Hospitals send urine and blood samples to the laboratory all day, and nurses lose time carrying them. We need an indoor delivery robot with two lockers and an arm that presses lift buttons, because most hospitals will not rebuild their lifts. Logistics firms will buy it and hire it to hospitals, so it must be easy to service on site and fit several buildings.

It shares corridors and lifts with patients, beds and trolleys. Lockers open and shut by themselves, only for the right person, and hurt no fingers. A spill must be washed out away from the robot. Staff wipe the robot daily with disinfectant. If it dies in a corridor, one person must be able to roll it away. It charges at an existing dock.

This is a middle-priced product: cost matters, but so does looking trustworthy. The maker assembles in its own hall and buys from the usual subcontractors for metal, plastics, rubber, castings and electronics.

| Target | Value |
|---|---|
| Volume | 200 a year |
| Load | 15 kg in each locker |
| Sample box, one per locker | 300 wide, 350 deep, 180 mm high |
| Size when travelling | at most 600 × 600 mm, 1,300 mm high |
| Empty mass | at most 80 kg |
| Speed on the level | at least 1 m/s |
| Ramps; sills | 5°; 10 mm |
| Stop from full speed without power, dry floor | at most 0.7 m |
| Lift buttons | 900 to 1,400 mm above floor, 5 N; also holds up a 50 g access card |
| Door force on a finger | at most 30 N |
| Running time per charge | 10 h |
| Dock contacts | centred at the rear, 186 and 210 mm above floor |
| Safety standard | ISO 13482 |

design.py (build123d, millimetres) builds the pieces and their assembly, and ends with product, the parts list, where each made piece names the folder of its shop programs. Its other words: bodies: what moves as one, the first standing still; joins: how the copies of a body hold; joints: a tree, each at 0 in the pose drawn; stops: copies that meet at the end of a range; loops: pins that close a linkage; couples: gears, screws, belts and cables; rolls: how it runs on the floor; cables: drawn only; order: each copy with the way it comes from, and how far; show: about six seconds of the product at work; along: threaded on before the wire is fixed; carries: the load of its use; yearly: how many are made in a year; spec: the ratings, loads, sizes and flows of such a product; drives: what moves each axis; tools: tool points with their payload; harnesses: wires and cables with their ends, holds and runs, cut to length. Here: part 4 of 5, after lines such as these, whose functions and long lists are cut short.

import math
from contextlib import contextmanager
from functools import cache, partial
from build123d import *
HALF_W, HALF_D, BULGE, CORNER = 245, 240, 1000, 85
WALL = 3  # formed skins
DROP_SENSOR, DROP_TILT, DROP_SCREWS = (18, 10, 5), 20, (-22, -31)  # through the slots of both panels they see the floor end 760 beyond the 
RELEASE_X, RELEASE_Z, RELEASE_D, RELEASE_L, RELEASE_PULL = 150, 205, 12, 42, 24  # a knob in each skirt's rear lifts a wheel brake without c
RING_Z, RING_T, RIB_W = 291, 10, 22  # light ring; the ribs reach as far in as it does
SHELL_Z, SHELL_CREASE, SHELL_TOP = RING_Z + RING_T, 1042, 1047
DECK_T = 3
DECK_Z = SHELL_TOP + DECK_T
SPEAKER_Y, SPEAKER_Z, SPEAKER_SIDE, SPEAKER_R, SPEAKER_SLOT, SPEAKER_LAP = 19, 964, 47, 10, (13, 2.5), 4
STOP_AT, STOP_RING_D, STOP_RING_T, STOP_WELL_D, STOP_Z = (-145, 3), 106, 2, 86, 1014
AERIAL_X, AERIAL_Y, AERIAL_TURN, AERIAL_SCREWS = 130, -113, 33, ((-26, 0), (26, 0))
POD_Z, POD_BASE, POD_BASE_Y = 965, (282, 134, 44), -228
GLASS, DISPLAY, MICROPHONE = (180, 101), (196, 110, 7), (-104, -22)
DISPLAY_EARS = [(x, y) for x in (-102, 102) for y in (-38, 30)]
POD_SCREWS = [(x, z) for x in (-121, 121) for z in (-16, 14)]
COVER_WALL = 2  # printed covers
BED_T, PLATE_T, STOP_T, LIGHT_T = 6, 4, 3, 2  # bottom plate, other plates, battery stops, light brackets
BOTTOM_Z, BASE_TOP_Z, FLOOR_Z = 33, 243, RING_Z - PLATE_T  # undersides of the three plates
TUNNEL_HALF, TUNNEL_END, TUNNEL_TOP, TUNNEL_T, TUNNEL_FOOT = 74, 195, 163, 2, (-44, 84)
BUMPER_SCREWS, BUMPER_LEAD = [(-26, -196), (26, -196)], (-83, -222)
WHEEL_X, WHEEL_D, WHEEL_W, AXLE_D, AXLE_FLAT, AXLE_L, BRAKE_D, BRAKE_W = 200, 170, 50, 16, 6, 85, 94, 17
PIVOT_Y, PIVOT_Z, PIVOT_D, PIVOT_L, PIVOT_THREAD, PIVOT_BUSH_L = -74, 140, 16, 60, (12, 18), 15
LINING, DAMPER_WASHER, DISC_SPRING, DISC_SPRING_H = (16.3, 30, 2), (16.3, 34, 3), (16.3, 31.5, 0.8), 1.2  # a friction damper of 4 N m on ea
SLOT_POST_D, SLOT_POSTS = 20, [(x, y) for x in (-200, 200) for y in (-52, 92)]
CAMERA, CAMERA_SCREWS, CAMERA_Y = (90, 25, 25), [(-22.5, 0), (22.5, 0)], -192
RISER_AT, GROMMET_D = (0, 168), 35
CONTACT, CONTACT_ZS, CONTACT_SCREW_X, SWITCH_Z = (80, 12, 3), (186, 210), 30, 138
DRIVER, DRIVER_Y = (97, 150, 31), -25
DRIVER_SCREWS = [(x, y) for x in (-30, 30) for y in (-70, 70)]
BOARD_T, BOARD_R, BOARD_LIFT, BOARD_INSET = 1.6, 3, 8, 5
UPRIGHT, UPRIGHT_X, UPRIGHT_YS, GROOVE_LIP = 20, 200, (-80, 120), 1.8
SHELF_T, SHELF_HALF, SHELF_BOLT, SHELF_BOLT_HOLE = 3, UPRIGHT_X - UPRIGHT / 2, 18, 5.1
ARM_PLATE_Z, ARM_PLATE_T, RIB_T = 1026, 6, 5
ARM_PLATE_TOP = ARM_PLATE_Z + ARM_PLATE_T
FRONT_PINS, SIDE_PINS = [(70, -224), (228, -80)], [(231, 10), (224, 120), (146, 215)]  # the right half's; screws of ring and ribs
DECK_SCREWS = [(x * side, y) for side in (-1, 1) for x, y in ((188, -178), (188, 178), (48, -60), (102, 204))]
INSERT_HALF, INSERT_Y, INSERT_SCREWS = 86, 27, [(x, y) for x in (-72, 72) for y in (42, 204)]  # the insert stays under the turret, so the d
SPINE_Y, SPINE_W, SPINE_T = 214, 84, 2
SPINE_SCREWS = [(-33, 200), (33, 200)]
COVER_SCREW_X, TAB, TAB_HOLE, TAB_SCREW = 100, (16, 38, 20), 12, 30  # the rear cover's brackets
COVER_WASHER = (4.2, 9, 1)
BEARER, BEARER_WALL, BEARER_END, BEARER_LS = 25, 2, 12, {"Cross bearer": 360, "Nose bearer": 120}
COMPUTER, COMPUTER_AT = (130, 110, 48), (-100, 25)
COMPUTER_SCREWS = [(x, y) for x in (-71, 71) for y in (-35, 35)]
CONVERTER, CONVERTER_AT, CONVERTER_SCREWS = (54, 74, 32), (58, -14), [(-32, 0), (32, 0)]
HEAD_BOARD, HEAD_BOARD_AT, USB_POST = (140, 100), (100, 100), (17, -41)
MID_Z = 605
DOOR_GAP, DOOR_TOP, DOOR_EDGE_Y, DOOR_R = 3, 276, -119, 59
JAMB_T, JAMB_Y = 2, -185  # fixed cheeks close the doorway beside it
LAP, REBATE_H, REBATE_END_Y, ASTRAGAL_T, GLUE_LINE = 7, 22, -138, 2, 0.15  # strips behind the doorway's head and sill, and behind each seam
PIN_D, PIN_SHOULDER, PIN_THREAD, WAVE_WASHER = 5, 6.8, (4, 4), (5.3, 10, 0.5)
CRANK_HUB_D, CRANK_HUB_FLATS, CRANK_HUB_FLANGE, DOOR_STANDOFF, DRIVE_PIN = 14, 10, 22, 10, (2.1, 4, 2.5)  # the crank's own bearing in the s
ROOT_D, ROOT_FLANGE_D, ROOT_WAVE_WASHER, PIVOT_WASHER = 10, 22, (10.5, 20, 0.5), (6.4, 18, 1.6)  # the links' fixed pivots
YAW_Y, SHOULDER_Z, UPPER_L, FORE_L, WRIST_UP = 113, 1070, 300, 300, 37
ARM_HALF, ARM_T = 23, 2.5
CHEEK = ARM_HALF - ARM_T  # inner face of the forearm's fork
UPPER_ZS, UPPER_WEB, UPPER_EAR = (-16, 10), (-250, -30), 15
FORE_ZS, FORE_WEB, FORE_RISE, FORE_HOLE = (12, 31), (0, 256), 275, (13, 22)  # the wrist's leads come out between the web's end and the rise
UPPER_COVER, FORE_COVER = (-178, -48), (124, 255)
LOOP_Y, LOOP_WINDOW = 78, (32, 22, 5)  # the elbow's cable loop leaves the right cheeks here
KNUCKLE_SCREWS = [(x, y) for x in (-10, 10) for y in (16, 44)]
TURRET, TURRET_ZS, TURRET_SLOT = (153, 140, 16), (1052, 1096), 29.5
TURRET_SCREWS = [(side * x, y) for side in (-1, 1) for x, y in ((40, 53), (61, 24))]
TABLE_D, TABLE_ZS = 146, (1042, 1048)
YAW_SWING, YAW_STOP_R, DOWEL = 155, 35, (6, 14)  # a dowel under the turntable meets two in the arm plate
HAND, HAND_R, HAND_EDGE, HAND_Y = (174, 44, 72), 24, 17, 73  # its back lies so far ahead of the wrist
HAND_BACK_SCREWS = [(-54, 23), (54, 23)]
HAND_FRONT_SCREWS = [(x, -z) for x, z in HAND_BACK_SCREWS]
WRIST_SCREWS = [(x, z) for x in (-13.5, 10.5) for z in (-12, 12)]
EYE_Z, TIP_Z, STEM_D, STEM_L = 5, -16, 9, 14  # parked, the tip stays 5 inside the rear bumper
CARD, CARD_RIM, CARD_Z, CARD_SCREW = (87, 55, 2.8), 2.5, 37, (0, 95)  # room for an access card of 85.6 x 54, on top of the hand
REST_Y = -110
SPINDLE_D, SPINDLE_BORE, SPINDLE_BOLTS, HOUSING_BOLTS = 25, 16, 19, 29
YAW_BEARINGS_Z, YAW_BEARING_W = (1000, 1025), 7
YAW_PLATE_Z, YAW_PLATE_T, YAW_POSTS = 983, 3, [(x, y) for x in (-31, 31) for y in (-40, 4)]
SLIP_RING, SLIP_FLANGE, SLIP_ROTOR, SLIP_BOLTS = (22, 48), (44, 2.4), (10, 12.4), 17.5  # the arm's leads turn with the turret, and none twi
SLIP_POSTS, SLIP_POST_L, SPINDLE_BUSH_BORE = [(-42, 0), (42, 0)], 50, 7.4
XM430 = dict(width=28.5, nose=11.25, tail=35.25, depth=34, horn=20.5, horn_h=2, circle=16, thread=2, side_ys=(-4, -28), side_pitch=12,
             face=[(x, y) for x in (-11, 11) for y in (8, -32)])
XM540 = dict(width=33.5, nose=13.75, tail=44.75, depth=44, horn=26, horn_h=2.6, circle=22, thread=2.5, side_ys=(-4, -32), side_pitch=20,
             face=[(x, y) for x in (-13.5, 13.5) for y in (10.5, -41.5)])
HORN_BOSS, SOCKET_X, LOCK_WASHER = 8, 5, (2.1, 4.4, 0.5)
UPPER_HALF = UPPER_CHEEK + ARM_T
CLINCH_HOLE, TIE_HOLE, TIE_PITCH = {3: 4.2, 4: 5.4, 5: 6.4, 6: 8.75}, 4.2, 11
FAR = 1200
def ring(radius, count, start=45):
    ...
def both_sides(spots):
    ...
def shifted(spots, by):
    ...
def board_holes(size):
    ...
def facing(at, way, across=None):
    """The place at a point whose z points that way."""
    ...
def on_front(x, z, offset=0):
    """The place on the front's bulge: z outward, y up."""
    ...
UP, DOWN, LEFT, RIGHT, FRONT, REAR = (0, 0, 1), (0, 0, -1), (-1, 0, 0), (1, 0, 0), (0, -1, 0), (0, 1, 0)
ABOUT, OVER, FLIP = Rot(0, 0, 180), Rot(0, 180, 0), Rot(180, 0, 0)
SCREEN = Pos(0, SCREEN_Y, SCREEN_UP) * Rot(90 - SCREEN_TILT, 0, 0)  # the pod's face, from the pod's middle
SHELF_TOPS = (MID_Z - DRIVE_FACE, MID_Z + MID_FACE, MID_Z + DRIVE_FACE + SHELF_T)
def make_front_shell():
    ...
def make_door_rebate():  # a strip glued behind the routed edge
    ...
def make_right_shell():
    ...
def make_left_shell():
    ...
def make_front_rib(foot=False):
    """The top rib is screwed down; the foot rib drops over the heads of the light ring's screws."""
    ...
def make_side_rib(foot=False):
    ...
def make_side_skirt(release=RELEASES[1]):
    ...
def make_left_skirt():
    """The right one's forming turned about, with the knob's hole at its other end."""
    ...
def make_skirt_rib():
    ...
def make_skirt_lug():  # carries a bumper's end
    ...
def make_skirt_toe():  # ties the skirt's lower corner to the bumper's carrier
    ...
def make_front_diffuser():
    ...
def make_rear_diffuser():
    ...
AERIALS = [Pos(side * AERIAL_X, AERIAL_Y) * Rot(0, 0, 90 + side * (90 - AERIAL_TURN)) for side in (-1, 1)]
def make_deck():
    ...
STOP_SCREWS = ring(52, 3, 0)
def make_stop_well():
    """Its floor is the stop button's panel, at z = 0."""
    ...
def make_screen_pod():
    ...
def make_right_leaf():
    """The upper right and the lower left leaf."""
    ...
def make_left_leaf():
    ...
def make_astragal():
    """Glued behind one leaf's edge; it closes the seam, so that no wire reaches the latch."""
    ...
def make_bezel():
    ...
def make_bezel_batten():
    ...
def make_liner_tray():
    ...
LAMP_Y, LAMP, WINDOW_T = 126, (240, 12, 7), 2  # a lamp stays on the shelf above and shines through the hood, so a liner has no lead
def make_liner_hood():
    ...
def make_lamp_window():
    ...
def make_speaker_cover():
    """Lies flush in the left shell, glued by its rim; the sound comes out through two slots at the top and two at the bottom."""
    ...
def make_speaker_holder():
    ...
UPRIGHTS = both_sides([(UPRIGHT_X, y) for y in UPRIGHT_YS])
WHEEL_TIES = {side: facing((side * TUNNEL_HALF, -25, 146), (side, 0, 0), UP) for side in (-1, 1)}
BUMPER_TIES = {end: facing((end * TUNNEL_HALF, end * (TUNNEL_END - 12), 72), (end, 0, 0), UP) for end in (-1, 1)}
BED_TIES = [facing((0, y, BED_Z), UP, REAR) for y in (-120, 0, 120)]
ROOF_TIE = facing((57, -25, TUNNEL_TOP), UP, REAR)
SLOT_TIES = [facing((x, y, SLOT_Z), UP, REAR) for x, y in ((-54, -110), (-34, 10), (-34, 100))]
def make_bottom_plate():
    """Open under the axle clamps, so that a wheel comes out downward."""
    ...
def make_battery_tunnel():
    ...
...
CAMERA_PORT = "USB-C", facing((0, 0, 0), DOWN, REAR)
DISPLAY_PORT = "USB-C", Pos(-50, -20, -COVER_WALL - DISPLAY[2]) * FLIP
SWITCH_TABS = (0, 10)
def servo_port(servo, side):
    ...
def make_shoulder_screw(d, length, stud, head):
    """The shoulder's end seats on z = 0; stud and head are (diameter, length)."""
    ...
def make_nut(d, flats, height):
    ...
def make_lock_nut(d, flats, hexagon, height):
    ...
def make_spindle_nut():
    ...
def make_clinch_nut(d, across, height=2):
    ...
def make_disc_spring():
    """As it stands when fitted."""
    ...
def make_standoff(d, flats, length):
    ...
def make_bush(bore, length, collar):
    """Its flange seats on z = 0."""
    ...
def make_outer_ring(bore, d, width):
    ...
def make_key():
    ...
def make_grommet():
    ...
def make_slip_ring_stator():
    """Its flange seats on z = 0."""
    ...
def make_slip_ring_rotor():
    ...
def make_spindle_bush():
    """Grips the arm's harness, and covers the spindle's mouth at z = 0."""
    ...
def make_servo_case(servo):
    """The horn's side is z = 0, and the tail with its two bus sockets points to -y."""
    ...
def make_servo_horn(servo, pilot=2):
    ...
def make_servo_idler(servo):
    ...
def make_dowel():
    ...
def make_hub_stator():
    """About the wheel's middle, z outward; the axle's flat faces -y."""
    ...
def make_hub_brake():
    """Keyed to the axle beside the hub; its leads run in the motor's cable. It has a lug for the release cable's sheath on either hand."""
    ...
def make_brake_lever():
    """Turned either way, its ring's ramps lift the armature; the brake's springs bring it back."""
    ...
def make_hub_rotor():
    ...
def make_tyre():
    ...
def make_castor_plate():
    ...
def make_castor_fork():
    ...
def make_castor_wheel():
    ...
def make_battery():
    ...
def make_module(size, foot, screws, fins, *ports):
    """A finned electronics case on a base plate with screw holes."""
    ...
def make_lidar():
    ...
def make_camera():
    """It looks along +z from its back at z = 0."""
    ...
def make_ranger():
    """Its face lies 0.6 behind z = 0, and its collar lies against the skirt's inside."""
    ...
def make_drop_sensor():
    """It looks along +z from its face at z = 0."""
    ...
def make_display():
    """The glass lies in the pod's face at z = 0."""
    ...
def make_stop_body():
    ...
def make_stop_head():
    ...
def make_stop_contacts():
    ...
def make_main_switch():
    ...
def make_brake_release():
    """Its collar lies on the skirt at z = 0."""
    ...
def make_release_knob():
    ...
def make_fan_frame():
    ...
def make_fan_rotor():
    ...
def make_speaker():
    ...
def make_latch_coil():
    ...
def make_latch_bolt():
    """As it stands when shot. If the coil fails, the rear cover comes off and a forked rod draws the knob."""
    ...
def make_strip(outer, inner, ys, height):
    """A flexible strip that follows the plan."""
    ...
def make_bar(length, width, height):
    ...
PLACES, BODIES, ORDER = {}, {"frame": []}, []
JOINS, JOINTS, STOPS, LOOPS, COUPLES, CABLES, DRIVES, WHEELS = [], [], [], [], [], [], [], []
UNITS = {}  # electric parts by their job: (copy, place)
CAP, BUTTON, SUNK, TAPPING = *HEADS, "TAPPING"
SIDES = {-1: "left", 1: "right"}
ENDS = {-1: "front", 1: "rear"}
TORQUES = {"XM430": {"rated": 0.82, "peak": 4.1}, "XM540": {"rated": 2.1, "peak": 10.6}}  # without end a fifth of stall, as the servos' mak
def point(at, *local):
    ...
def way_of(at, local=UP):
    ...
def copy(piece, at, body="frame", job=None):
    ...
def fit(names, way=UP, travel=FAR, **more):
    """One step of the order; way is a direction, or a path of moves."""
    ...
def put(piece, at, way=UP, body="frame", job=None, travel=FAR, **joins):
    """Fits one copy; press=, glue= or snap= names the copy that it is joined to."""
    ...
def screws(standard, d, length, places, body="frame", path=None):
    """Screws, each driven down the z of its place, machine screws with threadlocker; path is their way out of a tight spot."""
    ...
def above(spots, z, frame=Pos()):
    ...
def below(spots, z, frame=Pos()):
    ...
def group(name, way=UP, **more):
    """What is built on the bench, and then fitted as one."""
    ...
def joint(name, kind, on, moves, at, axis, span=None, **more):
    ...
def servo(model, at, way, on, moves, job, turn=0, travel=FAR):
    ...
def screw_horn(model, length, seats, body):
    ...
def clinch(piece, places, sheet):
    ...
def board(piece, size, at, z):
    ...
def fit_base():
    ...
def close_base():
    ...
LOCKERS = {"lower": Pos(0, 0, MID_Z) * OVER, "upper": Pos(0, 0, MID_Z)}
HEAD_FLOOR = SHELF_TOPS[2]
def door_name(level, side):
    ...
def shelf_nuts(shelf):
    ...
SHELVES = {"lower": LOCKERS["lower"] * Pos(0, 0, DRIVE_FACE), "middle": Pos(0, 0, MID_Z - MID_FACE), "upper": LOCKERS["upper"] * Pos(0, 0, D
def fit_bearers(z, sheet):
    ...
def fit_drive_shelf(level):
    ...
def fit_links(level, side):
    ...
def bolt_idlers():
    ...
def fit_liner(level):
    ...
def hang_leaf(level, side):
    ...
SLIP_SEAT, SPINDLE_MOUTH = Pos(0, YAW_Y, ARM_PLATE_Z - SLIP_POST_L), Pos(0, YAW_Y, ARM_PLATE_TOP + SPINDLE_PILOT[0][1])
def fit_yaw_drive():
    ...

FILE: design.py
def fit_cabinet():
    floor = put("Cabinet floor", Pos(0, 0, FLOOR_Z))
    put("Grommet", Pos(*RISER_AT, FLOOR_Z), snap=floor)
    diffuser = put("Front diffuser", Pos(0, 0, RING_Z))
    put("Rear diffuser", Pos(0, 0, RING_Z))
    screws(CAP, 4, 14, above(both_sides(FRONT_PINS + SIDE_PINS), SHELL_Z))
    put("LED ring strip", Pos(0, 0, RING_Z + 1), job="ring light", glue=diffuser)
    fit([copy("Upright", at) for at in above(UPRIGHTS, RING_Z)])
    screws(BUTTON, 5, 16, below(UPRIGHTS, FLOOR_Z))
    for level, shelf in SHELVES.items():
        with group(f"{level} shelf"):
            if level == "middle":
                sheet = put("Middle shelf", shelf)
                fit_bearers(SHELF_TOPS[1], sheet)
            else:
                sheet = fit_drive_shelf(level)
            if level == "lower":
                fit_bearers(SHELF_TOPS[0], sheet)
            else:
                put("Locker lamp", shelf * Pos(0, LAMP_Y) * FLIP, DOWN, job="lower lamp" if level == "middle" else "upper lamp", glue=sheet)
            clinch("Clinch nut M5", shelf_nuts(shelf), sheet)
        if level == "lower":
            for side in SIDES:
                put("Jamb", facing((side * (UPRIGHT_X + UPRIGHT / 2 + JAMB_T / 2) - JAMB_T / 2, 0, MID_Z), RIGHT, REAR), (side, 0, 0))
        screws(BUTTON, 5, 30, [at * FLIP * Pos(0, 0, SHELF_T + UPRIGHT + JAMB_T * (at.position.Y < 0)) for at in shelf_nuts(shelf)])
    put("Computer", Pos(*COMPUTER_AT, HEAD_FLOOR), job="computer")
    put("Servo supply", Pos(*CONVERTER_AT, HEAD_FLOOR), job="converter")
    screws(BUTTON, 4, 8, above(MODULE_NUTS, HEAD_FLOOR + 3))
    fit([copy("Board standoff", at) for at in above(shifted(board_holes(HEAD_BOARD), HEAD_BOARD_AT), HEAD_FLOOR)])
    board("Head board", HEAD_BOARD, HEAD_BOARD_AT, HEAD_FLOOR)
    tabs = [Pos(0, 0, z) * tab for z in SHELF_TOPS for tab in TABS]
    for k, at in enumerate(tabs, 1):
        with group(f"cover bracket {k}", REAR):
            clinch("Clinch nut M4", [at * facing((0, -LIGHT_T, TAB_HOLE), FRONT)], put("Cover bracket", at))
    screws(BUTTON, 3, 5, [at * Pos(0, -TAB_SCREW, LIGHT_T) for at in tabs])
    with group("spine"):
        spine = put("Cable spine", Pos(0, 0, RING_Z))
        clinch("Clinch nut M4", above(SPINE_SCREWS, RING_Z + SPINE_T) + below(SPINE_SCREWS, ARM_PLATE_Z - SPINE_T) + [at * Pos(0, 0, -SPINE_T) * FLIP for at in FAN_SCREWS], spine)
        fan = fit([copy("Fan frame", FAN, job="fan"), copy("Fan rotor", FAN, "fan")], FRONT)
        screws(BUTTON, 4, 20, [at * Pos(0, 0, 15) for at in FAN_SCREWS])
        joint("fan", "hinge", "frame", "fan", FAN, REAR)
        DRIVES.append({"joint": "fan", "by": fan, "rated": 0.002, "peak": 0.004, "speed": 24000})
    screws(BUTTON, 4, 10, below(SPINE_SCREWS, FLOOR_Z))
    with group("arm plate"):
        stop = Pos(*STOP_AT, STOP_Z)
        put("Arm plate", Pos(0, 0, ARM_PLATE_Z))
        fit_yaw_drive()
        put("Stop well", stop)
        screws(BUTTON, 4, 8, above(shifted(STOP_SCREWS, STOP_AT), ARM_PLATE_TOP + 3))
        button = fit([copy("Stop button body", stop), copy("Stop button head", stop, "stop button")])
        put("Stop button nut", stop * Pos(0, 0, -COVER_WALL) * FLIP, DOWN)
        put("Stop button contacts", stop, DOWN, job="stop")
        joint("stop button", "slide", "frame", "stop button", stop, DOWN, [0, 5], holds_by=button)
        fit([copy("Deck standoff", at) for at in above(DECK_SCREWS + INSERT_SCREWS, ARM_PLATE_TOP)])
    screws(BUTTON, 5, 16, above(UPRIGHTS, ARM_PLATE_TOP))
    screws(BUTTON, 4, 12, above(SPINE_SCREWS, ARM_PLATE_TOP))
    with group("front shell", [(0, 0, 5), (0, -FAR, 0)]):
        shell, face = put("Front shell", Pos(0, 0, SHELL_Z)), Pos(0, 0, POD_Z) * SCREEN
        put("Front foot rib", Pos(0, 0, SHELL_Z), REAR, glue=shell)
        put("Front top rib", Pos(0, 0, ARM_PLATE_TOP), REAR, glue=shell)
        for locker in LOCKERS.values():
            put("Door rebate", locker * Pos(0, 0, DOOR_TOP - LAP), REAR, glue=shell)
        with group("screen", FRONT):
            put("Screen pod", Pos(0, 0, POD_Z))
            put("Touch display", face, way_of(face, DOWN), job="display")
            screws(TAPPING, 2.2, 6.5, below(DISPLAY_EARS, -COVER_WALL - DISPLAY[2], face))
        screws(TAPPING, 2.9, 9.5, [on_front(x, POD_Z + z, -WALL) * FLIP for x, z in POD_SCREWS])
    screws(BUTTON, 4, 10, above(both_sides(FRONT_PINS), ARM_PLATE_TOP + RIB_T))
    for level in LOCKERS:
        for side in SIDES:
            fit_links(level, side)
    bolt_idlers()
    for level in LOCKERS:
        fit_liner(level)
        for side in (1, -1):
            hang_leaf(level, side)


def bolt_cabinet():
    for side in SIDES:
        screws(BUTTON, 6, 16, above([(x, y) for x, y in SLOT_POSTS if x * side > 0], RING_Z), path=[(0, 0, 36), (side * FAR, FAR / 2, 0)])


def close_cabinet():
    for side in SIDES:
        with group(f"{SIDES[side]} shell", [(0, 0, 5), (side * 30, 15, 0), (0, FAR, 0)]):
            shell = put(f"{SIDES[side].capitalize()} shell", Pos(0, 0, SHELL_Z))
            for piece, z in (("Side foot rib", SHELL_Z), ("Side top rib", ARM_PLATE_TOP)):
                put(piece, Pos(0, 0, z) if side > 0 else Pos(0, 0, z + RIB_T) * OVER, (-side, 0, 0), glue=shell)
            if side < 0:
                put("Speaker cover", Pos(0, 0, SPEAKER_Z), RIGHT, glue=shell)
                holder = put("Speaker holder", Pos(0, 0, SPEAKER_Z), RIGHT, glue=shell)
                put("Loudspeaker", facing((WALL + 5 - HALF_W, SPEAKER_Y, SPEAKER_Z), RIGHT, REAR), RIGHT, job="speaker", glue=holder)
    screws(BUTTON, 4, 10, above(both_sides(SIDE_PINS), ARM_PLATE_TOP + RIB_T))
    put("Deck insert", Pos(0, 0, SHELL_TOP))
    screws(SUNK, 3, 8, above(INSERT_SCREWS, DECK_Z))
    with group("deck"):
        deck = put("Deck", Pos(0, 0, SHELL_TOP))
        put("Stop ring", Pos(*STOP_AT, DECK_Z), glue=deck)
        put("Arm rest", Pos(0, REST_Y, DECK_Z) * FLIP, glue=deck)
        for side, at in zip(SIDES, AERIALS):
            seat = Pos(0, 0, DECK_Z) * at
            with group(f"{SIDES[side]} aerial"):
                pod = put("Aerial pod", seat)
                put("Aerial", seat * facing((0, 2, 14), FRONT, RIGHT), DOWN, job=f"{SIDES[side]} aerial", glue=pod)
            screws(TAPPING, 2.9, 9.5, below(AERIAL_SCREWS, -DECK_T, seat))
    screws(SUNK, 3, 8, above(DECK_SCREWS, DECK_Z))


def fit_rear_cover():
    seats = [ABOUT * on_front(x, z + TAB_HOLE) for z in SHELF_TOPS for x in (-COVER_SCREW_X, COVER_SCREW_X)]
    put("Rear cover", Pos(0, 0, SHELL_Z), REAR)
    for at in seats:
        put("Cover washer", at, way_of(at), travel=10)
    screws(BUTTON, 4, 8, [at * Pos(0, 0, COVER_WASHER[2]) for at in seats])


YAW = Pos(0, YAW_Y)
SHOULDER = YAW * Pos(0, 0, SHOULDER_Z)
ELBOW = SHOULDER * Pos(0, -UPPER_L)
WRIST = ELBOW * Pos(0, FORE_L, WRIST_UP)
HAND_AT = WRIST * Pos(0, HAND_Y + HAND[1] / 2)
TIP = HAND_AT * facing((0, HAND[1] / 2 + STEM_L - TIP_GRIP, TIP_Z), REAR)


def fit_idler(model, at, depth, body):
    seat = at * Pos(0, 0, -depth) * FLIP
    put(f"{model} idler", seat, way_of(seat), body)


def fork_seats(servo, axis, half, side):
    """Where the screws of a horn or an idler bear on a cheek's outside."""
    return above(horn_screws(servo), half, axis * facing((0, 0, 0), (side, 0, 0), UP))


def fit_arm():
    with group("shoulder"):
        put("Upper arm", SHOULDER, body="upper arm")
        for side, at in SHOULDER_SERVOS.items():
            shoulder = servo("XM540", SHOULDER * at, (side, 0, 0), "turret", "upper arm", f"{SIDES[side]} shoulder")
            screw_horn(XM540, 5, above(horn_screws(XM540), XM540["horn_h"] + ARM_T, SHOULDER * at), "upper arm")
        with group("turntable", DOWN):
            table = put("Turntable", YAW * Pos(0, 0, TABLE_ZS[0]), body="turret")
            put("Stop dowel", YAW * Pos(0, YAW_STOP_R, TABLE_ZS[1] + 1 - DOWEL[1]), DOWN, "turret", press=table)
        screws(CAP, 2.5, 14, below(SHOULDER_SERVO_SCREWS, TABLE_ZS[0], YAW), "turret")
    screws(BUTTON, 4, 12, above(ring(SPINDLE_BOLTS, 4), TABLE_ZS[1], YAW), "turret")
    put("Upper arm cover", SHOULDER, body="upper arm")
    screws(BUTTON, 2.5, 5, above(cover_screws(UPPER_COVER), UPPER_ZS[0] + ARM_T + 2.5, SHOULDER), "upper arm")
    put("Turret cover", YAW * Pos(0, 0, TURRET_ZS[0]), body="turret")
    screws(BUTTON, 3, 8, above(TURRET_SCREWS, TABLE_ZS[1] + 3, YAW), "turret")
    with group("forearm"):
        put("Elbow knuckle", ELBOW, body="forearm")
        elbow = servo("XM540", ELBOW * ELBOW_SERVO, DOWN, "forearm", "upper arm", "elbow")
        fit_idler("XM540", ELBOW * ELBOW_SERVO, XM540["depth"], "upper arm")
        screws(CAP, 2.5, 6, [ELBOW * at * Pos(0, 0, 3) for at in ELBOW_SCREWS], "forearm")
        put("Forearm", ELBOW, body="forearm")
        screws(SUNK, 2.5, 8, above(KNUCKLE_SCREWS, FORE_ZS[1], ELBOW), "forearm")
        with group("wrist", [(2.2, 0, 0), (0, FAR, 0)]):
            put("Wrist bracket", WRIST, body="hand")
            wrist = servo("XM430", WRIST * WRIST_SERVO, FRONT, "hand", "forearm", "wrist")
            fit_idler("XM430", WRIST * WRIST_SERVO, XM430["depth"], "forearm")
            screws(BUTTON, 2.5, 6, [WRIST * at * Pos(0, 0, 3) for at in SERVO_TOP_SCREWS + SERVO_BOTTOM_SCREWS], "hand")
            put("Hand back", HAND_AT, REAR, "hand")
            screws(TAPPING, 2.9, 9.5, [WRIST * facing((x, HAND_Y + COVER_WALL, z), REAR) for x, z in WRIST_SCREWS], "hand")
        put("Idler spacer", WRIST * facing((CHEEK, 0, 0), LEFT, UP), body="forearm")
        for side in SIDES:
            seats = fork_seats(XM430, WRIST, ARM_HALF, side)
            fit([copy("Lock washer", at, "forearm") for at in seats], (side, 0, 0), 10)
            screw_horn(XM430, 8 if side > 0 else 5, [at * Pos(0, 0, LOCK_WASHER[2]) for at in seats], "forearm")
        put("Forearm cover", ELBOW, DOWN, "forearm")
        screws(BUTTON, 2.5, 5, below(cover_screws(FORE_COVER), FORE_ZS[1] - ARM_T - 2.5, ELBOW), "forearm")
    for side in SIDES:
        screw_horn(XM540, 5, fork_seats(XM540, ELBOW, UPPER_HALF, side), "upper arm")
    eye = HAND_AT * facing((0, EYE_Y, EYE_Z), REAR, RIGHT)
    put("Depth camera", eye, REAR, "hand", "hand camera")
    for x, y in CAMERA_SCREWS:
        screws(BUTTON, 3, 6, below([(x, y)], -3, eye), "hand", [(0, -40, 0), (math.copysign(FAR, x), 0, 0)])
    front = put("Hand front", HAND_AT, REAR, "hand")
    screws(TAPPING, 2.2, 9.5, [HAND_AT * facing((x, 3, z), REAR) for x, z in HAND_FRONT_SCREWS], "hand")
    screws(TAPPING, 2.2, 9.5, [HAND_AT * facing((x, -3, z), FRONT) for x, z in HAND_BACK_SCREWS], "hand", [(0, -FAR, 0)])
    screws(TAPPING, 2.2, 6.5, [HAND_AT * facing((CARD_SCREW[0], -COVER_WALL, CARD_SCREW[1]), FRONT)], "hand")
    put("Press tip", TIP, REAR, "hand", press=front)
    joint("shoulder", "hinge", "turret", "upper arm", SHOULDER, LEFT, [0, 160], after={"elbow": 120})
    joint("elbow", "hinge", "upper arm", "forearm", ELBOW, RIGHT, [0, 170], after={"shoulder": 5})
    joint("wrist", "hinge", "forearm", "hand", WRIST, RIGHT, [-100, 100], after={"shoulder": 20, "elbow": 90})
    # Two servos share the shoulder, one on each cheek. Stretched out level with a 50 g card, the arm is just past the shoulder's continuous rating, so it must not wait there;
    # at a stop the servos' windings are loaded, and it sinks slowly
    for name, drive, model, count, speed in (("shoulder", shoulder, "XM540", 2, 60), ("elbow", elbow, "XM540", 1, 90), ("wrist", wrist, "XM430", 1, 90)):
        DRIVES.append({"joint": name, "by": drive, **{key: count * torque for key, torque in TORQUES[model].items()}, "speed": speed})


fit_base()
with group("cabinet"):
    fit_cabinet()
bolt_cabinet()
close_cabinet()
fit_arm()
fit_rear_cover()
close_base()


# ======== Wiring

BUS = ["BUS_A", "BUS_B"]
PINOUTS = {
    "battery": ["GND", "BATT"],
    "main switch": ["PACK", "VBAT"],
    "charge": ["GND", "CHARGE"],
    "drive": ["GND", "DRIVE"],
    "riser power": ["GND", "GND", "+24V", "SERVO24"],
    "riser signals": ["AUX24", "STOP_A", "AUX24", "STOP_B", "CAN_H", "CAN_L"],
    "stop": ["AUX24", "STOP_A", "AUX24", "STOP_B"],
    "base link": ["AUX24", "GND", "RANGE_A", "RANGE_B", "CAN_H", "CAN_L", "SDA", "BUMP_R", "SCL"],
    "stop link": ["K1_ON", "K2_ON", "K3_ON", "K4_ON", "STOP_A_IN", "STOP_B_IN", "BETWEEN_IN", "SAFE_IN", "BRAKE_IN", "EDGES_OK"],
    "brake": ["BRAKE", "GND"],
    "drop sensor": ["+3V3", "GND", "SDA", "SCL"],
    "ranger": ["AUX24", "GND", "RANGE_A", "RANGE_B"],
    "front bumper": ["BUMP_F", "GND"],
    "rear bumper": ["BUMP_R", "GND"],
    "driver bus": ["CAN_H", "CAN_L", "GND"],
    "lower locker": ["GND", "DOOR12", *BUS, "AUX", "LATCH_LO", "AUX", "LAMP_LO", "AUX", "RING"],
    "upper locker": ["GND", "DOOR12", *BUS, "AUX", "LATCH_UP"],
    "upper lamp": ["AUX", "LAMP_UP"],
    "servo supply": ["SERVO24", "GND", "+12V", "GND"],
    "arm bus": ["GND", "ARM12", *BUS],  # DYNAMIXEL RS-485 pin order
    "left shoulder": ["GND", "LEFT12", *BUS],
    "right shoulder": ["GND", "RIGHT12", *BUS],
    "fan": ["AUX", "FAN"],
    "speaker": ["SPK_P", "SPK_N"],
    "usb": ["VBUS", "USB_N", "USB_P", "GND", "GND"],
    "computer": ["+24V", "GND"],
}
SUPPLIES = ("BATT", "PACK", "VBAT", "CHARGE", "DRIVE", "+24V", "SERVO24", "AUX24", "AUX", "+12V", "DOOR12", "ARM12", "LEFT12", "RIGHT12", "BRAKE", "+5V", "+3V3")
SIGNAL_COLOURS = ("blue", "yellow", "green", "white", "orange", "violet", "grey")
HARNESSES = []


def on_board(which, ref, **more):
    return {"board": f"{which} board-1", "ref": ref, "keyed": f"marker sleeve {ref}", **more}


def on_unit(job, by, socket, **more):
    name, place = UNITS[job]
    return {"on": name, "by": by, "at": point(place * socket), "out": way_of(place * socket), "row": way_of(place * socket, RIGHT), **more}


def on_servo(job, side, model=XM430, **more):
    return on_unit(job, *servo_port(model, side), keyed="both sockets are alike on the bus", **more)


def tie(piece, at, d):
    """A bundle of that diameter, tied to a pair of holes."""
    return {"tie": piece, "at": point(at, 0, 0, d / 2 + 0.2), "along": way_of(at, RIGHT)}


def wires(nets, start, end, size, amps, first=1, end_first=1, black=False):
    """Pin to pin; bus pairs carry no load."""
    colours = ["black" if black or net == "GND" else "red" if net in SUPPLIES else SIGNAL_COLOURS[k % 7] for k, net in enumerate(nets)]
    return [[net, f"{start}.{first + k}", f"{end}.{end_first + k}", f"{size} {colours[k]}", 0.05 if net[-2:] in ("_A", "_B", "_H", "_L") else amps]
            for k, net in enumerate(nets)]


def run(*via, frame=Pos(), **more):
    return {"via": [point(frame, *stop) if isinstance(stop, tuple) else stop for stop in via], **more}


def harness(name, after, ends, runs, holds=None, **conductors):
    HARNESSES.append({"name": name, "after": after, "ends": ends, "holds": holds or {}, "runs": runs, **conductors})


def usb(start, end, d=4, amps=0.5, kind="USB cable"):
    return {"kind": kind, "d": d, "from": start, "to": end, "amps": amps}


def wire_base():
    tunnel, boards, skirts = "Battery tunnel-1", "Base board-1", "@left skirt"
    spades = {f"switch {k}": on_unit("switch", "spade 6.3", facing((x, 0, -19), DOWN, REAR)) for k, x in zip(("in", "out"), SWITCH_TABS[::-1])}
    harness("Battery", boards, {"pack": on_unit("battery", *BATTERY_PORT, after="Battery-1"), "board": on_board("Power", "J1")},
            [run("pack", 190, (44, -200, 104), (14, -186, 54), "bed 0", 121, "bed 1", 121, "bed 2", 100, (0, 170, 54), "fork", cover="braid"),
             run("fork", 225, (-46, 200, 130), (-52, 204, 200), (-50, 170, 226), "board")],
            {f"bed {k}": tie("Bottom plate-1", at, 9) for k, at in enumerate(BED_TIES)} | {"fork": {"at": [0, 182, 92], "along": UP}},
            wires=wires(PINOUTS["battery"], "pack", "board", "AWG12 silicone", 18))
    harness("Main switch", boards, {"board": on_board("Power", "J14"), **spades},
            [run("switch in", 120, (6, 184, 138), (-22, 184, 140), (-38, 203, 152), "fork"), run("switch out", 85, (-10, 190, 142), (-32, 203, 150), "fork"),
             run("fork", 125, (-40, 192, 218), (-34, 158, 228), "board")],
            {"fork": {"at": [-39, 205, 180], "along": UP}},
            wires=[[net, f"board.{k}", f"{spade}.1", "AWG12 silicone red", 18] for k, (net, spade) in enumerate(zip(PINOUTS["main switch"], spades), 1)])
    lugs = {pole: {"on": f"Nut M3-{k + 1}", "by": "ring M3", "at": point(CONTACT_SCREWS[k], 0, 0, -CONTACT[2] - 3), "out": LEFT, "row": FRONT} for pole, k in (("minus", 0), ("plus", 2))}
    harness("Charging", boards, {"board": on_board("Power", "J2"), **lugs},
            [run("minus", 120, (-56, 222, 188), (-34, 196, 212), (-30, 172, 214), "board"), run("plus", 115, (-54, 224, 213), (-30, 196, 220), (-28, 172, 218), "board")],
            wires=[["GND", "minus.1", "board.1", "AWG16 silicone black", 7], ["CHARGE", "plus.1", "board.2", "AWG16 silicone red", 7]])
    harness("Drive supply", boards, {"board": on_board("Power", "J3"), "driver": on_unit("driver", *DRIVER_PORTS["supply"])},
            [run("board", 85, (-36, 52, 228), "driver")], wires=wires(PINOUTS["drive"], "board", "driver", "AWG12 silicone", 12))
    harness("Driver bus", boards, {"board": on_board("Base", "J5"), "driver": on_unit("driver", *DRIVER_PORTS["bus"])},
            [run("board", 75, (0, -100, 214), "driver", cover="twisted")], wires=wires(PINOUTS["driver bus"], "board", "driver", "AWG26", 0.05))
    harness("Base link", boards, {"power": on_board("Power", "J6"), "base": on_board("Base", "J1"), "relays": on_board("Power", "J13"), "control": on_board("Base", "J6")},
            [run("power", 75, (52, 52, 204), "rear"), run("relays", 65, (50, 52, 198), "rear"), run("rear", 56, "roof", 56, "front", cover="spiral"),
             run("front", 75, (40, -104, 202), "base"), run("front", 90, (38, -108, 208), "control")],
            {"roof": tie(tunnel, ROOF_TIE, 7), "rear": {"at": [57, 26, 180], "along": [0, -0.8, -0.6]}, "front": {"at": [56, -76, 180], "along": [0, -0.8, 0.6]}},
            wires=wires(PINOUTS["base link"], "power", "base", "AWG24", 0.2) + wires(PINOUTS["stop link"], "relays", "control", "AWG26", 0.01))
    for (side, name), ref, way in zip(SIDES.items(), ("J10", "J11"), ([(-64, 20, 200), (-34, 56, 204)], [(66, 20, 204), (44, 56, 214)])):
        harness(f"{name.capitalize()} wheel", boards,
                {"motor": on_unit(f"{name} wheel", "lead", Pos(0, 0, -AXLE_L) * FLIP, pitch=1), "driver": on_unit("driver", *DRIVER_PORTS[name], keyed="each reaches its own side only"),
                 "board": on_board("Power", ref)},
                [run("motor", 105, (side * 92, 8, 90), (side * 82, 0, 112), (side * 79, -22, 130), "wall", 135, (side * 77, -25, 205), (side * 56, -25, 228), "driver", cover="braid"),
                 run("wall", 180, (side * 77, -18, 178), *way, "board", cover="twisted")],
                {"wall": tie(tunnel, WHEEL_TIES[side], 8)},
                wires=wires(["U", "V", "W"], "motor", "driver", "AWG16 silicone", 8)
                + wires(["+5V", "GND", "HALL1", "HALL2", "HALL3", "ENC_A", "ENC_B"], "motor", "driver", "AWG28 silicone", 0.05, 4, 4)
                + wires(PINOUTS["brake"], "motor", "board", "AWG24 silicone", 0.6, 11))
    for end, side, ref, length in ((-1, -1, "J7", 90), (-1, 1, "J8", 90), (1, -1, "J15", 120), (1, 1, "J12", 105)):
        job = f"{ENDS[end]} {SIDES[side]} drop sensor"
        lead = facing((end * side * DROP_SENSOR[0] / 2, -1.5, -DROP_SENSOR[2] / 2), (end * side, 0, 0), REAR)
        harness(job.capitalize(), "@base lid", {"sensor": on_unit(job, "lead", lead, pitch=1), "board": on_board("Power" if end > 0 else "Base", ref)},
                [run("sensor", length, (side * 28, end * 224, 232), (side * 23, end * 192, 208), "board", cover="twisted")], wires=wires(PINOUTS["drop sensor"], "sensor", "board", "AWG28", 0.02))
    for end, side, ref, length in ((-1, -1, "J2", 150), (-1, 1, "J3", 150), (1, -1, "J7", 185), (1, 1, "J8", 150)):
        job = f"{ENDS[end]} {SIDES[side]} ranger"
        harness(job.capitalize(), skirts, {"sensor": on_unit(job, "lead", Pos(0, 0, -20) * FLIP), "board": on_board("Power" if end > 0 else "Base", ref)},
                [run("sensor", length, (side * 122, end * 192, 128), (side * 80, end * 180, 190), "board", cover="sleeve")], wires=wires(PINOUTS["ranger"], "sensor", "board", "AWG26", 0.02))
    for end, ref, turn in ((-1, "J4", Pos()), (1, "J9", ABOUT)):
        job, (x, y) = f"{ENDS[end]} bumper", BUMPER_LEAD
        lead = facing((x, on_front(x, 0, 6).position.Y, 0), DOWN, RIGHT)
        harness(job.capitalize(), f"@{job}", {"switch": on_unit(job, "lead", lead, pitch=1.2), "board": on_board("Power" if end > 0 else "Base", ref)},
                [run("switch", 104, (x, y - 20, 36), (x, y - 12, 31), (x, y - 5, 32), (x, y + 2, 39), (x + 4, y + 30, 54), "wall",
                     180, (x + 7, y + 24, 94), (x + 10, y + 22, 150), (x + 28, y + 50, 196), "board", frame=turn, cover="braid")],
                {"wall": tie(tunnel, BUMPER_TIES[end], 2.8)}, wires=wires(PINOUTS[job], "switch", "board", "AWG26 silicone", 0.01))


def spine_lane(x, d, zs=SPINE_TIE_ZS):
    """The ties of a lane, and the way through them."""
    holds = {f"spine {z}": tie("Cable spine-1", spine_tie(x, z), d) for z in zs}
    return holds, [stop for name in holds for stop in (name, abs(zs[1] - zs[0]) + 1)][:-1]


def wire_risers():
    bolted = f"Button screw M6x16-{len(PLACES['Button screw M6x16'])}"
    data, power, _ = SPINE_LANES
    holds, lane = spine_lane(power, 7.6)
    forks = {"foot": {"at": [2, RISER_AT[1] - 2, 232], "along": UP}, "head": {"at": [36, 168, 932], "along": [0.6, -0.8, 0]}}
    harness("Riser", bolted, {"power": on_board("Power", "J4"), "signals": on_board("Power", "J5"), "head power": on_board("Head", "J1"), "head signals": on_board("Head", "J2")},
            [run("power", 41, "foot"), run("signals", 60, "foot"), run("foot", 145, (4, 170, 290), *lane, 80, (10, 200, 920), "head", cover="braid"),
             run("head", 46, "head power"), run("head", 65, "head signals")], holds | forks,
            wires=wires(PINOUTS["riser power"], "power", "head power", "AWG18 silicone", 3) + wires(PINOUTS["riser signals"], "signals", "head signals", "AWG24 silicone", 0.05))
    holds, lane = spine_lane(data, 7)
    holds |= {f"slot {k}": tie("Base top plate-1", at, 7) for k, at in enumerate(SLOT_TIES)}
    harness("Sensor riser", bolted,
            {"lidar": on_unit("lidar", *LIDAR_PORT), "camera": on_unit("floor camera", *CAMERA_PORT, exit=LEFT),
             **{f"{name} port": on_unit("computer", *COMPUTER_PORTS[name], keyed="any port will do") for name in ("lidar", "camera")}},
            [run("lidar", 85, "slot 1"), run("camera", 115, (-40, -174, 260), (-54, -140, 253), "slot 0", 130, "slot 1"),
             run("slot 1", 91, "slot 2", 180, (-24, 138, 254), (-7, 166, 286), (-16, 192, 335), *lane, 100, (-44, 186, 925), "head"),
             run("head", 51, "lidar port"), run("head", 58, "camera port")], holds | {"head": {"at": [-76, 150, 920], "along": [-0.4, -0.9, -0.2]}},
            cables=[usb("lidar", "lidar port", 3.5), usb("camera", "camera port")])


def shelf_tie(level, name, side, d):
    x, y, angle = SHELF_TIES[name]
    return tie(f"Drive shelf-{1 + (level == 'upper')}", SHELVES[level] * Pos(side * x, y, SHELF_T) * Rot(0, 0, angle), d)


def wire_locker(level, side, after, ref, lead_in, ends=None, runs=(), holds=None, lights=()):
    """From the head board to the nearer servo and the latch; a link goes on to the other servo."""
    shelf, nets, held = SHELVES[level] * Pos(0, 0, SHELF_T), PINOUTS[f"{level} locker"], partial(shelf_tie, level)
    near, far = (f"{door_name(level, s)} door" for s in (side, -side))
    harness(f"{level.capitalize()} locker", after,
            {"board": on_board("Head", ref, fitted_in_place=bool(lights)), "servo": on_servo(near, side), "latch": on_unit(f"{level} latch", "lead", facing((0, 10, 10), REAR, RIGHT)), **(ends or {})},
            [run("board", *lead_in, "rear", 56, "feed", cover="spiral"), run("feed", 75, "servo", cover="twisted"),
             run("feed", 76, "side", 130, (side * 136, -146, 3), "front", 90, "latch", frame=shelf), *runs],
            {"rear": held("rear", side, 5.6), "feed": held("feed", side, 5.6), "side": held("side", side, 2.6), "front": held("front", side, 2.6), **(holds or {})},
            wires=[*wires(nets[:4], "board", "servo", "AWG22 silicone", 1.7), *wires(nets[4:6], "board", "latch", "AWG24 silicone", 0.29, 5), *lights])
    harness(f"{level.capitalize()} door link", UNITS[f"{level} latch"][0], {"near": on_servo(near, -side), "far": on_servo(far, side)},
            [run("near", 85, "first", 101, "second", 85, "far", cover="twisted")], {"first": held("link", side, 4), "second": held("link", -side, 4)},
            wires=wires(nets[:4], "near", "far", "AWG22 silicone", 0.85))

def wire_cabinet():
    spine, plate, nets = "@spine", "@arm plate", PINOUTS["lower locker"]
    lane_x, lamp_lead = SPINE_LANES[2], facing((0, -LAMP[1] / 2, LAMP[2] / 2), FRONT, RIGHT)
    holds, lane = spine_lane(lane_x, 6.6, SPINE_TIE_ZS[::-1])
    inline = {"by": "JST PH 2", "at": [8, 186, 594], "row": REAR}
    harness("Lower lamp", spine, {"plug": inline | {"out": LEFT, "mates": "Lower locker.lamp"}, "lamp": on_unit("lower lamp", "lead", lamp_lead)},
            [run("lamp", 70, (-4, 150, 598), (-18, 172, 594), "plug")], wires=wires(nets[6:8], "plug", "lamp", "AWG24 silicone", 0.13))
    wire_locker("lower", -1, spine, "J3", [145, (84, 164, 925), (40, 202, 916), *lane, 145, (40, 196, 335), (104, 162, 328), "back", 100],
                {"lamp": inline | {"out": RIGHT, "mates": "Lower lamp.plug"}, "ring": on_unit("ring light", "solder", ABOUT * on_front(-70, 4, -RIB_W - 2) * FLIP, pitch=4)},
                [run(lane[4], 60, (32, 196, 600), "lamp"), run(lane[-1], 95, (44, 200, 330), (64, 196, 300), "ring")],
                holds | {"back": shelf_tie("lower", "back", -1, 5.6)},
                wires(nets[6:8], "board", "lamp", "AWG24 silicone", 0.13, 7) + wires(nets[8:], "board", "ring", "AWG24 silicone", 0.42, 9))
    wire_locker("upper", 1, "Head board-1", "J4", [56, (147, 50, 902)])
    harness("Upper lamp", "Head board-1", {"board": on_board("Head", "J5"), "lamp": on_unit("upper lamp", "lead", lamp_lead)},
            [run("board", 100, (28, 146, 900), (14, 162, 878), (3, 152, 865), "lamp")], wires=wires(PINOUTS["upper lamp"], "board", "lamp", "AWG24 silicone", 0.13))
    harness("Servo supply", "Head board-1", {"board": on_board("Head", "J6"), "unit": on_unit("converter", "lead", facing((0, CONVERTER[1] / 2, 22), REAR, RIGHT))},
            [run("unit", 57, (55, 44, 908), (57, 52, 914), "board")], wires=wires(PINOUTS["servo supply"][:2], "board", "unit", "AWG16 silicone", 3)
            + wires(PINOUTS["servo supply"][2:], "board", "unit", "AWG16 silicone", 6, 3, 3))
    harness("Computer supply", "Head board-1", {"board": on_board("Head", "J14"), "unit": on_unit("computer", *COMPUTER_PORTS["supply"])},
            [run("unit", 95, (0, 40, 896), (26, 60, 914), "board", cover="twisted")], wires=wires(PINOUTS["computer"], "board", "unit", "AWG20 silicone", 1.6))
    harness("Board link", "Head board-1", {"board": on_board("Head", "J13"), "port": on_unit("computer", *COMPUTER_PORTS["board"], keyed="any port will do")},
            [run("port", 185, (40, 8, 925), (92, 40, 956), "board")], cables=[usb("port", "board", amps=0.1)])
    harness("Fan", spine, {"board": on_board("Head", "J11"), "fan": on_unit("fan", "lead", facing((-30, -14, 8), LEFT, REAR))},
            [run("fan", 150, (30, 196, 938), (110, 156, 915), "board", cover="twisted")], wires=wires(PINOUTS["fan"], "board", "fan", "AWG26", 0.07))
    harness("Yaw", plate, {"board": on_board("Head", "J9"), "servo": on_servo("yaw", 1, XM540)},
            [run("board", 165, (52, 70, 934), (28, 8, 954), "servo", cover="twisted")], wires=wires(PINOUTS["arm bus"], "board", "servo", "AWG22 silicone", 1))
    poles = {f"pole {k + 1}": on_unit("stop", "ferrule", facing((x, y * 19, -39), (0, y, 0), RIGHT)) for k, (x, y) in enumerate((x, y) for x in (-5, 5) for y in ENDS)}
    harness("Stop button", plate, {"board": on_board("Head", "J10"), **poles},
            [run("board", 172, (80, 42, 950), (58, 8, 1010), "drop", 87, "plate", cover="spiral"),
             *[run("plate", 125, (STOP_AT[0] + 40, STOP_AT[1] + y * 26, 1000), (STOP_AT[0] + 14, STOP_AT[1] + y * 38, 977), name) for name, y in zip(poles, (-1, 1, -1, 1))]],
            {"plate": tie("Arm plate-1", PLATE_TIES["stop"], 4.4), "drop": tie("Arm plate-1", PLATE_TIES["drop"], 4.4)},
            wires=[[net, f"board.{k + 1}", f"pole {k + 1}.1", f"AWG24 silicone {colour}", 0.05] for k, (net, colour) in enumerate(zip(PINOUTS["stop"], ("red", "yellow", "red", "white")))])
    harness("Display", "@front shell", {"display": on_unit("display", *DISPLAY_PORT), "port": on_unit("computer", *COMPUTER_PORTS["display"])},
            [run("display", 195, "port")], cables=[usb("port", "display", 4.5, 0.8)])
    harness("Loudspeaker", "@left shell", {"board": on_board("Head", "J12"), "speaker": on_unit("speaker", "lead", Pos(12, 0, 3.5))},
            [run("speaker", 120, (-205, 50, 985), "side", 130, "rear", 91, "middle", 91, "over", 180, (140, 160, 990), "board", cover="twisted")],
            {name: tie("Arm plate-1", PLATE_TIES[name], 2.6) for name in ("side", "rear", "middle", "over")}, wires=wires(PINOUTS["speaker"], "board", "speaker", "AWG26", 0.35))
    for side, name in SIDES.items():
        harness(f"{name.capitalize()} aerial", "@deck",
                {"aerial": on_unit(f"{name} aerial", "lead", facing((0, -6, 1.2), FRONT, RIGHT)), "port": on_unit("computer", *COMPUTER_PORTS[name], keyed="either will do")},
                [run("aerial", 200 if side < 0 else 325, (side * AERIAL_X, AERIAL_Y, 1020), (side * 60 - 100, -90, 940), "port")], cables=[{"kind": "coax", "d": 1.4, "from": "aerial", "to": "port"}])


def wire_arm():
    nets, size = PINOUTS["arm bus"], "AWG22 silicone"
    lane = UPPER_HALF + 8  # the elbow's loop goes round the axis outside the right cheek
    holds = {"bush": {"by": "Spindle bush-1", "at": point(SPINDLE_MOUTH, 0, 0, -5), "along": UP},
             **{f"{name} table": tie("Turntable-1", YAW * Pos(0, 0, TABLE_ZS[1]) * TABLE_TIES[side], 4) for side, name in SIDES.items()},
             **{f"upper {k}": tie("Upper arm-1", SHOULDER * at, 5.6) for k, at in enumerate(UPPER_TIES)},
             **{f"fore {k}": tie("Forearm-1", ELBOW * at, 8) | {"after": "Forearm-1"} for k, at in enumerate(FORE_TIES)},
             "upper cheek": tie("Upper arm-1", SHOULDER * UPPER_LOOP_TIE, 5.6), "fore cheek": tie("Forearm-1", ELBOW * FORE_LOOP_TIE, 5.6) | {"after": "@forearm"}}
    feeds = {"left shoulder": "J8", "right shoulder": "J15", "arm bus": "J7"}  # four rings each
    harness("Arm feed", "@arm plate",
            {"stator": on_unit("stator", "lead", Pos(0, 0, -SLIP_RING[1]) * FLIP, pitch=0.6), **{name: on_board("Head", ref) for name, ref in feeds.items()},
             "port": on_unit("computer", *COMPUTER_PORTS["hand"], keyed="any port will do")},
            [*[run("stator", 65, name) for name in feeds], run("stator", 105, (6, 104, 890), (12, 74, 885), "port")],
            wires=[wire for k, name in enumerate(feeds) for wire in wires(PINOUTS[name], name, "stator", size, 2.2, 1, 4 * k + 1, black=True)],
            cables=[usb("port", "stator", 2.4, kind="black USB 2.0 robot cable")])
    harness("Arm", "@shoulder",
            {"rotor": on_unit("rotor", "lead", Pos(0, 0, SLIP_ROTOR[1]), pitch=0.6),
             **{f"{name} shoulder": on_servo(f"{name} shoulder", -side, XM540) for side, name in SIDES.items()},
             "elbow in": on_servo("elbow", -1, XM540, after="Forearm-1"), "elbow out": on_servo("elbow", 1, XM540, after="Forearm-1"),
             "wrist": on_servo("wrist", 1, after="@wrist"), "camera": on_unit("hand camera", *CAMERA_PORT)},
            [run("rotor", 53, "bush"),
             *[run("bush", 45, (side * 5, -12, 1056), f"{name} table", 75, (side * 26, -54, 1052), (side * 44, -61, 1060), f"{name} shoulder", frame=YAW) for side, name in SIDES.items()],
             run("bush", 134, (1, -8, 1067), (3, -36, 1079), (4, -70, 1068), "upper 0", 95, "upper 1", frame=YAW),
             run("upper 1", 75, (UPPER_HALF - 2, LOOP_Y - 6, 3), "upper cheek", 170, (lane, 2, -15), (lane, -20, 6), (lane, 4, 28), "fore cheek",
                 56, (ARM_HALF - 2, LOOP_Y, 16), "fore 0", frame=ELBOW, cover="braid"),
             run("fore 0", 105, (-4, 119, 22), (-12, 104, 17), (-4, 66, -1), "elbow in", frame=ELBOW), run("elbow out", 65, (0, 72, 11), "fore 0", 119, "fore 1", frame=ELBOW),
             run("fore 1", 175, (12, -44, -12), (22, -28, -5), (32, -2, -2), (34, 26, -3), (24, 48, -4), (7, 52, -5), "wrist", frame=WRIST, cover="braid"),
             run("fore 1", 195, (10, -44, -12), (22, -28, -2), (34, -8, 4), (40, 16, 6), (26, 44, 5), (6, 54, 5), "camera", frame=WRIST)], holds,
            wires=[*[wire for k, name in enumerate(SIDES.values()) for wire in wires(PINOUTS[f"{name} shoulder"], "rotor", f"{name} shoulder", size, 2.2, 4 * k + 1, black=True)],
                   *wires(nets, "rotor", "elbow in", size, 2, 9, black=True), *wires(nets, "elbow out", "wrist", size, 1, black=True),
                   ["VBUS", "rotor.13", "camera.1", "AWG26 silicone black", 0.4], ["GND", "rotor.16", "camera.4", "AWG26 silicone black", 0.4]],
            cables=[{"kind": "black screened USB 2.0 pair, 2xAWG32, high-flex", "d": 1.6, "from": "rotor", "to": "camera",
                     "cores": [["USB_N", "14", "2", "white", 0.02], ["USB_P", "15", "3", "green", 0.02]]}])


wire_base()
wire_risers()
wire_cabinet()
wire_arm()


# ======== The product


def copies(piece, shape):
    return [place * shape for place in PLACES[piece]]


if __name__ == "__main__":
    assembly = Compound(children=[
        *copies("Bottom plate", make_bottom_plate()),  # Bottom plate
        *copies("Battery", make_battery()),  # Battery
        *copies("Battery stop", make_battery_stop()),  # Battery stop
        *copies("Battery bar", make_battery_bar()),  # Battery bar
        *copies("Battery rail", make_battery_rail()),  # Battery rail
        *copies("Clinch nut M5", make_clinch_nut(5, 8.7)),  # Clinch nut M5
        *copies("Clinch nut M6", make_clinch_nut(6, 11, 4)),  # Clinch nut M6
        *copies("Battery tunnel", make_battery_tunnel()),  # Battery tunnel
        *copies("Clinch nut M4", make_clinch_nut(4, 7.9)),  # Clinch nut M4
        *copies("Clinch standoff", make_tube(3, CLINCH_HOLE[3], TUNNEL_T + BOARD_LIFT)),  # Clinch standoff
        *copies("Battery pad", make_battery_pad()),  # Battery pad
        *copies("Battery guide", make_battery_guide()),  # Battery guide
        *copies("Castor bracket", make_castor_bracket()),  # Castor bracket
        *copies("Base post", make_base_post()),  # Base post
        *copies("Castor plate", make_castor_plate()),  # Castor plate
        *copies("Castor fork", make_castor_fork()),  # Castor fork
        *copies("Castor wheel", make_castor_wheel()),  # Castor wheel
        *copies("Lock nut", make_lock_nut(8, 13, 6.8, 9.2)),  # Lock nut
        *copies("Lock nut M6", make_lock_nut(6, 10, 5.2, 7)),  # Lock nut M6
        *copies("Tie rod", make_tie_rod()),  # Tie rod
        *copies("Rocker pillar", make_rocker_pillar()),  # Rocker pillar
        *copies("Rocker pivot", make_shoulder_screw(PIVOT_D, PIVOT_L, PIVOT_THREAD, (24, 11))),  # Rocker pivot
        *copies("Castor arm", make_castor_arm()),  # Castor arm
        *copies("Buffer", make_buffer()),  # Buffer
        *copies("Wheel carrier", make_wheel_carrier()),  # Wheel carrier
        *copies("Pivot block", make_pivot_block()),  # Pivot block
        *copies("Rocker bush", make_tube(PIVOT_D + 0.04, PIVOT_D + 2.04, PIVOT_BUSH_L)),  # Rocker bush
        *copies("Damper lining", make_tube(*LINING)),  # Damper lining
        *copies("Damper washer", make_damper_washer()),  # Damper washer
        *copies("Disc spring", make_disc_spring()),  # Disc spring
        *copies("Hub motor stator", make_hub_stator()),  # Hub motor stator
        *copies("Hub motor rotor", make_hub_rotor()),  # Hub motor rotor
        *copies("Hub motor brake", make_hub_brake()),  # Hub motor brake
        *copies("Brake lever", make_brake_lever()),  # Brake lever
        *copies("Tyre", make_tyre()),  # Tyre
        *copies("Axle clamp", make_axle_clamp()),  # Axle clamp
        *copies("Buffer sleeve", make_buffer_sleeve()),  # Buffer sleeve
        *copies("Wheel driver", make_module((DRIVER[0], 128, DRIVER[2]), DRIVER[:2], DRIVER_SCREWS, 7, *DRIVER_PORTS.values())),  # Wheel driver
        *copies("Contact block", make_contact_block()),  # Contact block
        *copies("Charging contact", make_charging_contact()),  # Charging contact
        *copies("Contact sleeve", make_tube(*CONTACT_SLEEVE)),  # Contact sleeve
        *copies("Nut M3", make_nut(3, 5.5, 2.4)),  # Nut M3
        *copies("Main switch", make_main_switch()),  # Main switch
        *copies("Brake release", make_brake_release()),  # Brake release
        *copies("Release knob", make_release_knob()),  # Release knob
        *copies("Release nut", make_nut(RELEASE_D, 16, 3)),  # Release nut
        *copies("Power board", make_power_board()),  # Power board
        *copies("Base board", make_base_board()),  # Base board
        *copies("Side skirt", make_side_skirt()),  # Side skirt
        *copies("Left skirt", make_left_skirt()),  # Left skirt
        *copies("Skirt rib", make_skirt_rib()),  # Skirt rib
        *copies("Skirt lug", make_skirt_lug()),  # Skirt lug
        *copies("Skirt toe", make_skirt_toe()),  # Skirt toe
        *copies("Range sensor", make_ranger()),  # Range sensor
        *copies("Base top plate", make_base_top_plate()),  # Base top plate
        *copies("Grommet", make_grommet()),  # Grommet
        *copies("Slot post", make_slot_post()),  # Slot post
        *copies("Camera bracket", make_camera_bracket()),  # Camera bracket
        *copies("Depth camera", make_camera()),  # Depth camera
        *copies("Lidar plate", make_lidar_plate()),  # Lidar plate
        *copies("Lidar", make_lidar()),  # Lidar
        *copies("Drop sensor holder", make_drop_holder()),  # Drop sensor holder
        *copies("Drop sensor", make_drop_sensor()),  # Drop sensor
        *copies("Cabinet floor", make_cabinet_floor()),  # Cabinet floor
        *copies("Front diffuser", make_front_diffuser()),  # Front diffuser
        *copies("Rear diffuser", make_rear_diffuser()),  # Rear diffuser
        *copies("LED ring strip", make_strip(-RIB_W, -RIB_W - 2, (-FAR, FAR), RING_T - 2)),  # LED ring strip
        *copies("Upright", make_upright()),  # Upright
        *copies("Jamb", make_jamb()),  # Jamb
        *copies("Drive shelf", make_drive_shelf()),  # Drive shelf
        *copies("XM430 servo", make_servo_case(XM430)),  # XM430 servo
        *copies("XM430 horn", make_servo_horn(XM430)),  # XM430 horn
        *copies("XM430 idler", make_servo_idler(XM430)),  # XM430 idler
        *copies("Latch solenoid", make_latch_coil()),  # Latch solenoid
        *copies("Latch bolt", make_latch_bolt()),  # Latch bolt
        *copies("Latch disc", make_latch_disc()),  # Latch disc
        *copies("Nose bearer", make_bearer(BEARER_LS["Nose bearer"])),  # Nose bearer
        *copies("Cross bearer", make_cross_bearer()),  # Cross bearer
        *copies("Glide", make_glide()),  # Glide
        *copies("Middle shelf", make_middle_shelf()),  # Middle shelf
        *copies("Computer", make_module(COMPUTER, (154, 90), COMPUTER_SCREWS, 17, *COMPUTER_PORTS.values())),  # Computer
        *copies("Servo supply", make_module(CONVERTER, (74, 24), CONVERTER_SCREWS, 7)),  # Servo supply
        *copies("Slip ring plate", make_slip_ring_plate()),  # Slip ring plate
        *copies("Slip ring stator", make_slip_ring_stator()),  # Slip ring stator
        *copies("Slip ring rotor", make_slip_ring_rotor()),  # Slip ring rotor
        *copies("Slip ring standoff", make_standoff(4, 7, SLIP_POST_L)),  # Slip ring standoff
        *copies("Rotor sleeve", make_tube(SLIP_ROTOR[0] - 0.3, SPINDLE_BORE + 0.3, 6)),  # Rotor sleeve
        *copies("Spindle bush", make_spindle_bush()),  # Spindle bush
        *copies("Board standoff", make_standoff(3, 5.5, BOARD_LIFT)),  # Board standoff
        *copies("Head board", make_head_board()),  # Head board
        *copies("Cover bracket", make_cover_bracket()),  # Cover bracket
        *copies("Cable spine", make_cable_spine()),  # Cable spine
        *copies("Fan frame", make_fan_frame()),  # Fan frame
        *copies("Fan rotor", make_fan_rotor()),  # Fan rotor
        *copies("Arm plate", make_arm_plate()),  # Arm plate
        *copies("Yaw housing", make_yaw_housing()),  # Yaw housing
        *copies("Bearing 6805 outer ring", make_outer_ring(28.9, 37, YAW_BEARING_W)),  # Bearing 6805 outer ring
        *copies("Bearing 6805 inner ring", make_tube(SPINDLE_D, 28.8, YAW_BEARING_W)),  # Bearing 6805 inner ring
        *copies("Yaw spacer", make_yaw_spacer()),  # Yaw spacer
        *copies("Stop dowel", make_dowel()),  # Stop dowel
        *copies("Yaw spindle", make_yaw_spindle()),  # Yaw spindle
        *copies("Key", make_key()),  # Key
        *copies("Yaw gear", make_yaw_gear()),  # Yaw gear
        *copies("Spindle nut", make_spindle_nut()),  # Spindle nut
        *copies("Yaw standoff", make_standoff(4, 7, ARM_PLATE_Z - YAW_PLATE_Z - YAW_PLATE_T)),  # Yaw standoff
        *copies("Yaw plate", make_yaw_plate()),  # Yaw plate
        *copies("Yaw pinion", make_yaw_pinion()),  # Yaw pinion
        *copies("Stop well", make_stop_well()),  # Stop well
        *copies("Stop button body", make_stop_body()),  # Stop button body
        *copies("Stop button head", make_stop_head()),  # Stop button head
        *copies("Stop button nut", make_tube(22, 29, 6)),  # Stop button nut
        *copies("Stop button contacts", make_stop_contacts()),  # Stop button contacts
        *copies("Deck standoff", make_standoff(3, 5.5, SHELL_TOP - ARM_PLATE_TOP)),  # Deck standoff
        *copies("Front shell", make_front_shell()),  # Front shell
        *copies("Front foot rib", make_front_rib(foot=True)),  # Front foot rib
        *copies("Front top rib", make_front_rib()),  # Front top rib
        *copies("Door rebate", make_door_rebate()),  # Door rebate
        *copies("Screen pod", make_screen_pod()),  # Screen pod
        *copies("Touch display", make_display()),  # Touch display
        *copies("Crank hub", make_crank_hub()),  # Crank hub
        *copies("Crank bush", make_bush(CRANK_HUB_D, SHELF_T + 1, CRANK_HUB_FLANGE)),  # Crank bush
        *copies("Thrust ring", make_thrust_ring()),  # Thrust ring
        *copies("Drive pin", make_tube(*DRIVE_PIN)),  # Drive pin
        *copies("Servo standoff", make_standoff(2.5, 4, DOOR_STANDOFF)),  # Servo standoff
        *copies("Door crank", make_door_crank()),  # Door crank
        *copies("Link bush", make_bush(PIN_D, 5, 11)),  # Link bush
        *copies("Root bush", make_bush(ROOT_D, 6, 18)),  # Root bush
        *copies("Pivot post", make_pivot_post()),  # Pivot post
        *copies("Root wave washer", make_tube(*ROOT_WAVE_WASHER)),  # Root wave washer
        *copies("Pivot washer", make_tube(*PIVOT_WASHER)),  # Pivot washer
        *copies("Guide link", make_guide_link()),  # Guide link
        *copies("Wave washer", make_tube(*WAVE_WASHER)),  # Wave washer
        *copies("Shoulder screw", make_shoulder_screw(PIN_D, PIN_SHOULDER, PIN_THREAD, (9, 1.5))),  # Shoulder screw
        *copies("Leaf carrier", make_leaf_carrier()),  # Leaf carrier
        *copies("Liner hood", make_liner_hood()),  # Liner hood
        *copies("Lamp window", make_lamp_window()),  # Lamp window
        *copies("Locker lamp", make_bar(*LAMP)),  # Locker lamp
        *copies("Liner tray", make_liner_tray()),  # Liner tray
        *copies("Bezel batten", make_bezel_batten()),  # Bezel batten
        *copies("Bezel", make_bezel()),  # Bezel
        *copies("Left leaf", make_left_leaf()),  # Left leaf
        *copies("Leaf rib", make_leaf_rib()),  # Leaf rib
        *copies("Right leaf", make_right_leaf()),  # Right leaf
        *copies("Astragal", make_astragal()),  # Astragal
        *copies("Idler link", make_idler_link()),  # Idler link
        *copies("Left shell", make_left_shell()),  # Left shell
        *copies("Side foot rib", make_side_rib(foot=True)),  # Side foot rib
        *copies("Side top rib", make_side_rib()),  # Side top rib
        *copies("Speaker holder", make_speaker_holder()),  # Speaker holder
        *copies("Speaker cover", make_speaker_cover()),  # Speaker cover
        *copies("Loudspeaker", make_speaker()),  # Loudspeaker
        *copies("Right shell", make_right_shell()),  # Right shell
        *copies("Deck", make_deck()),  # Deck
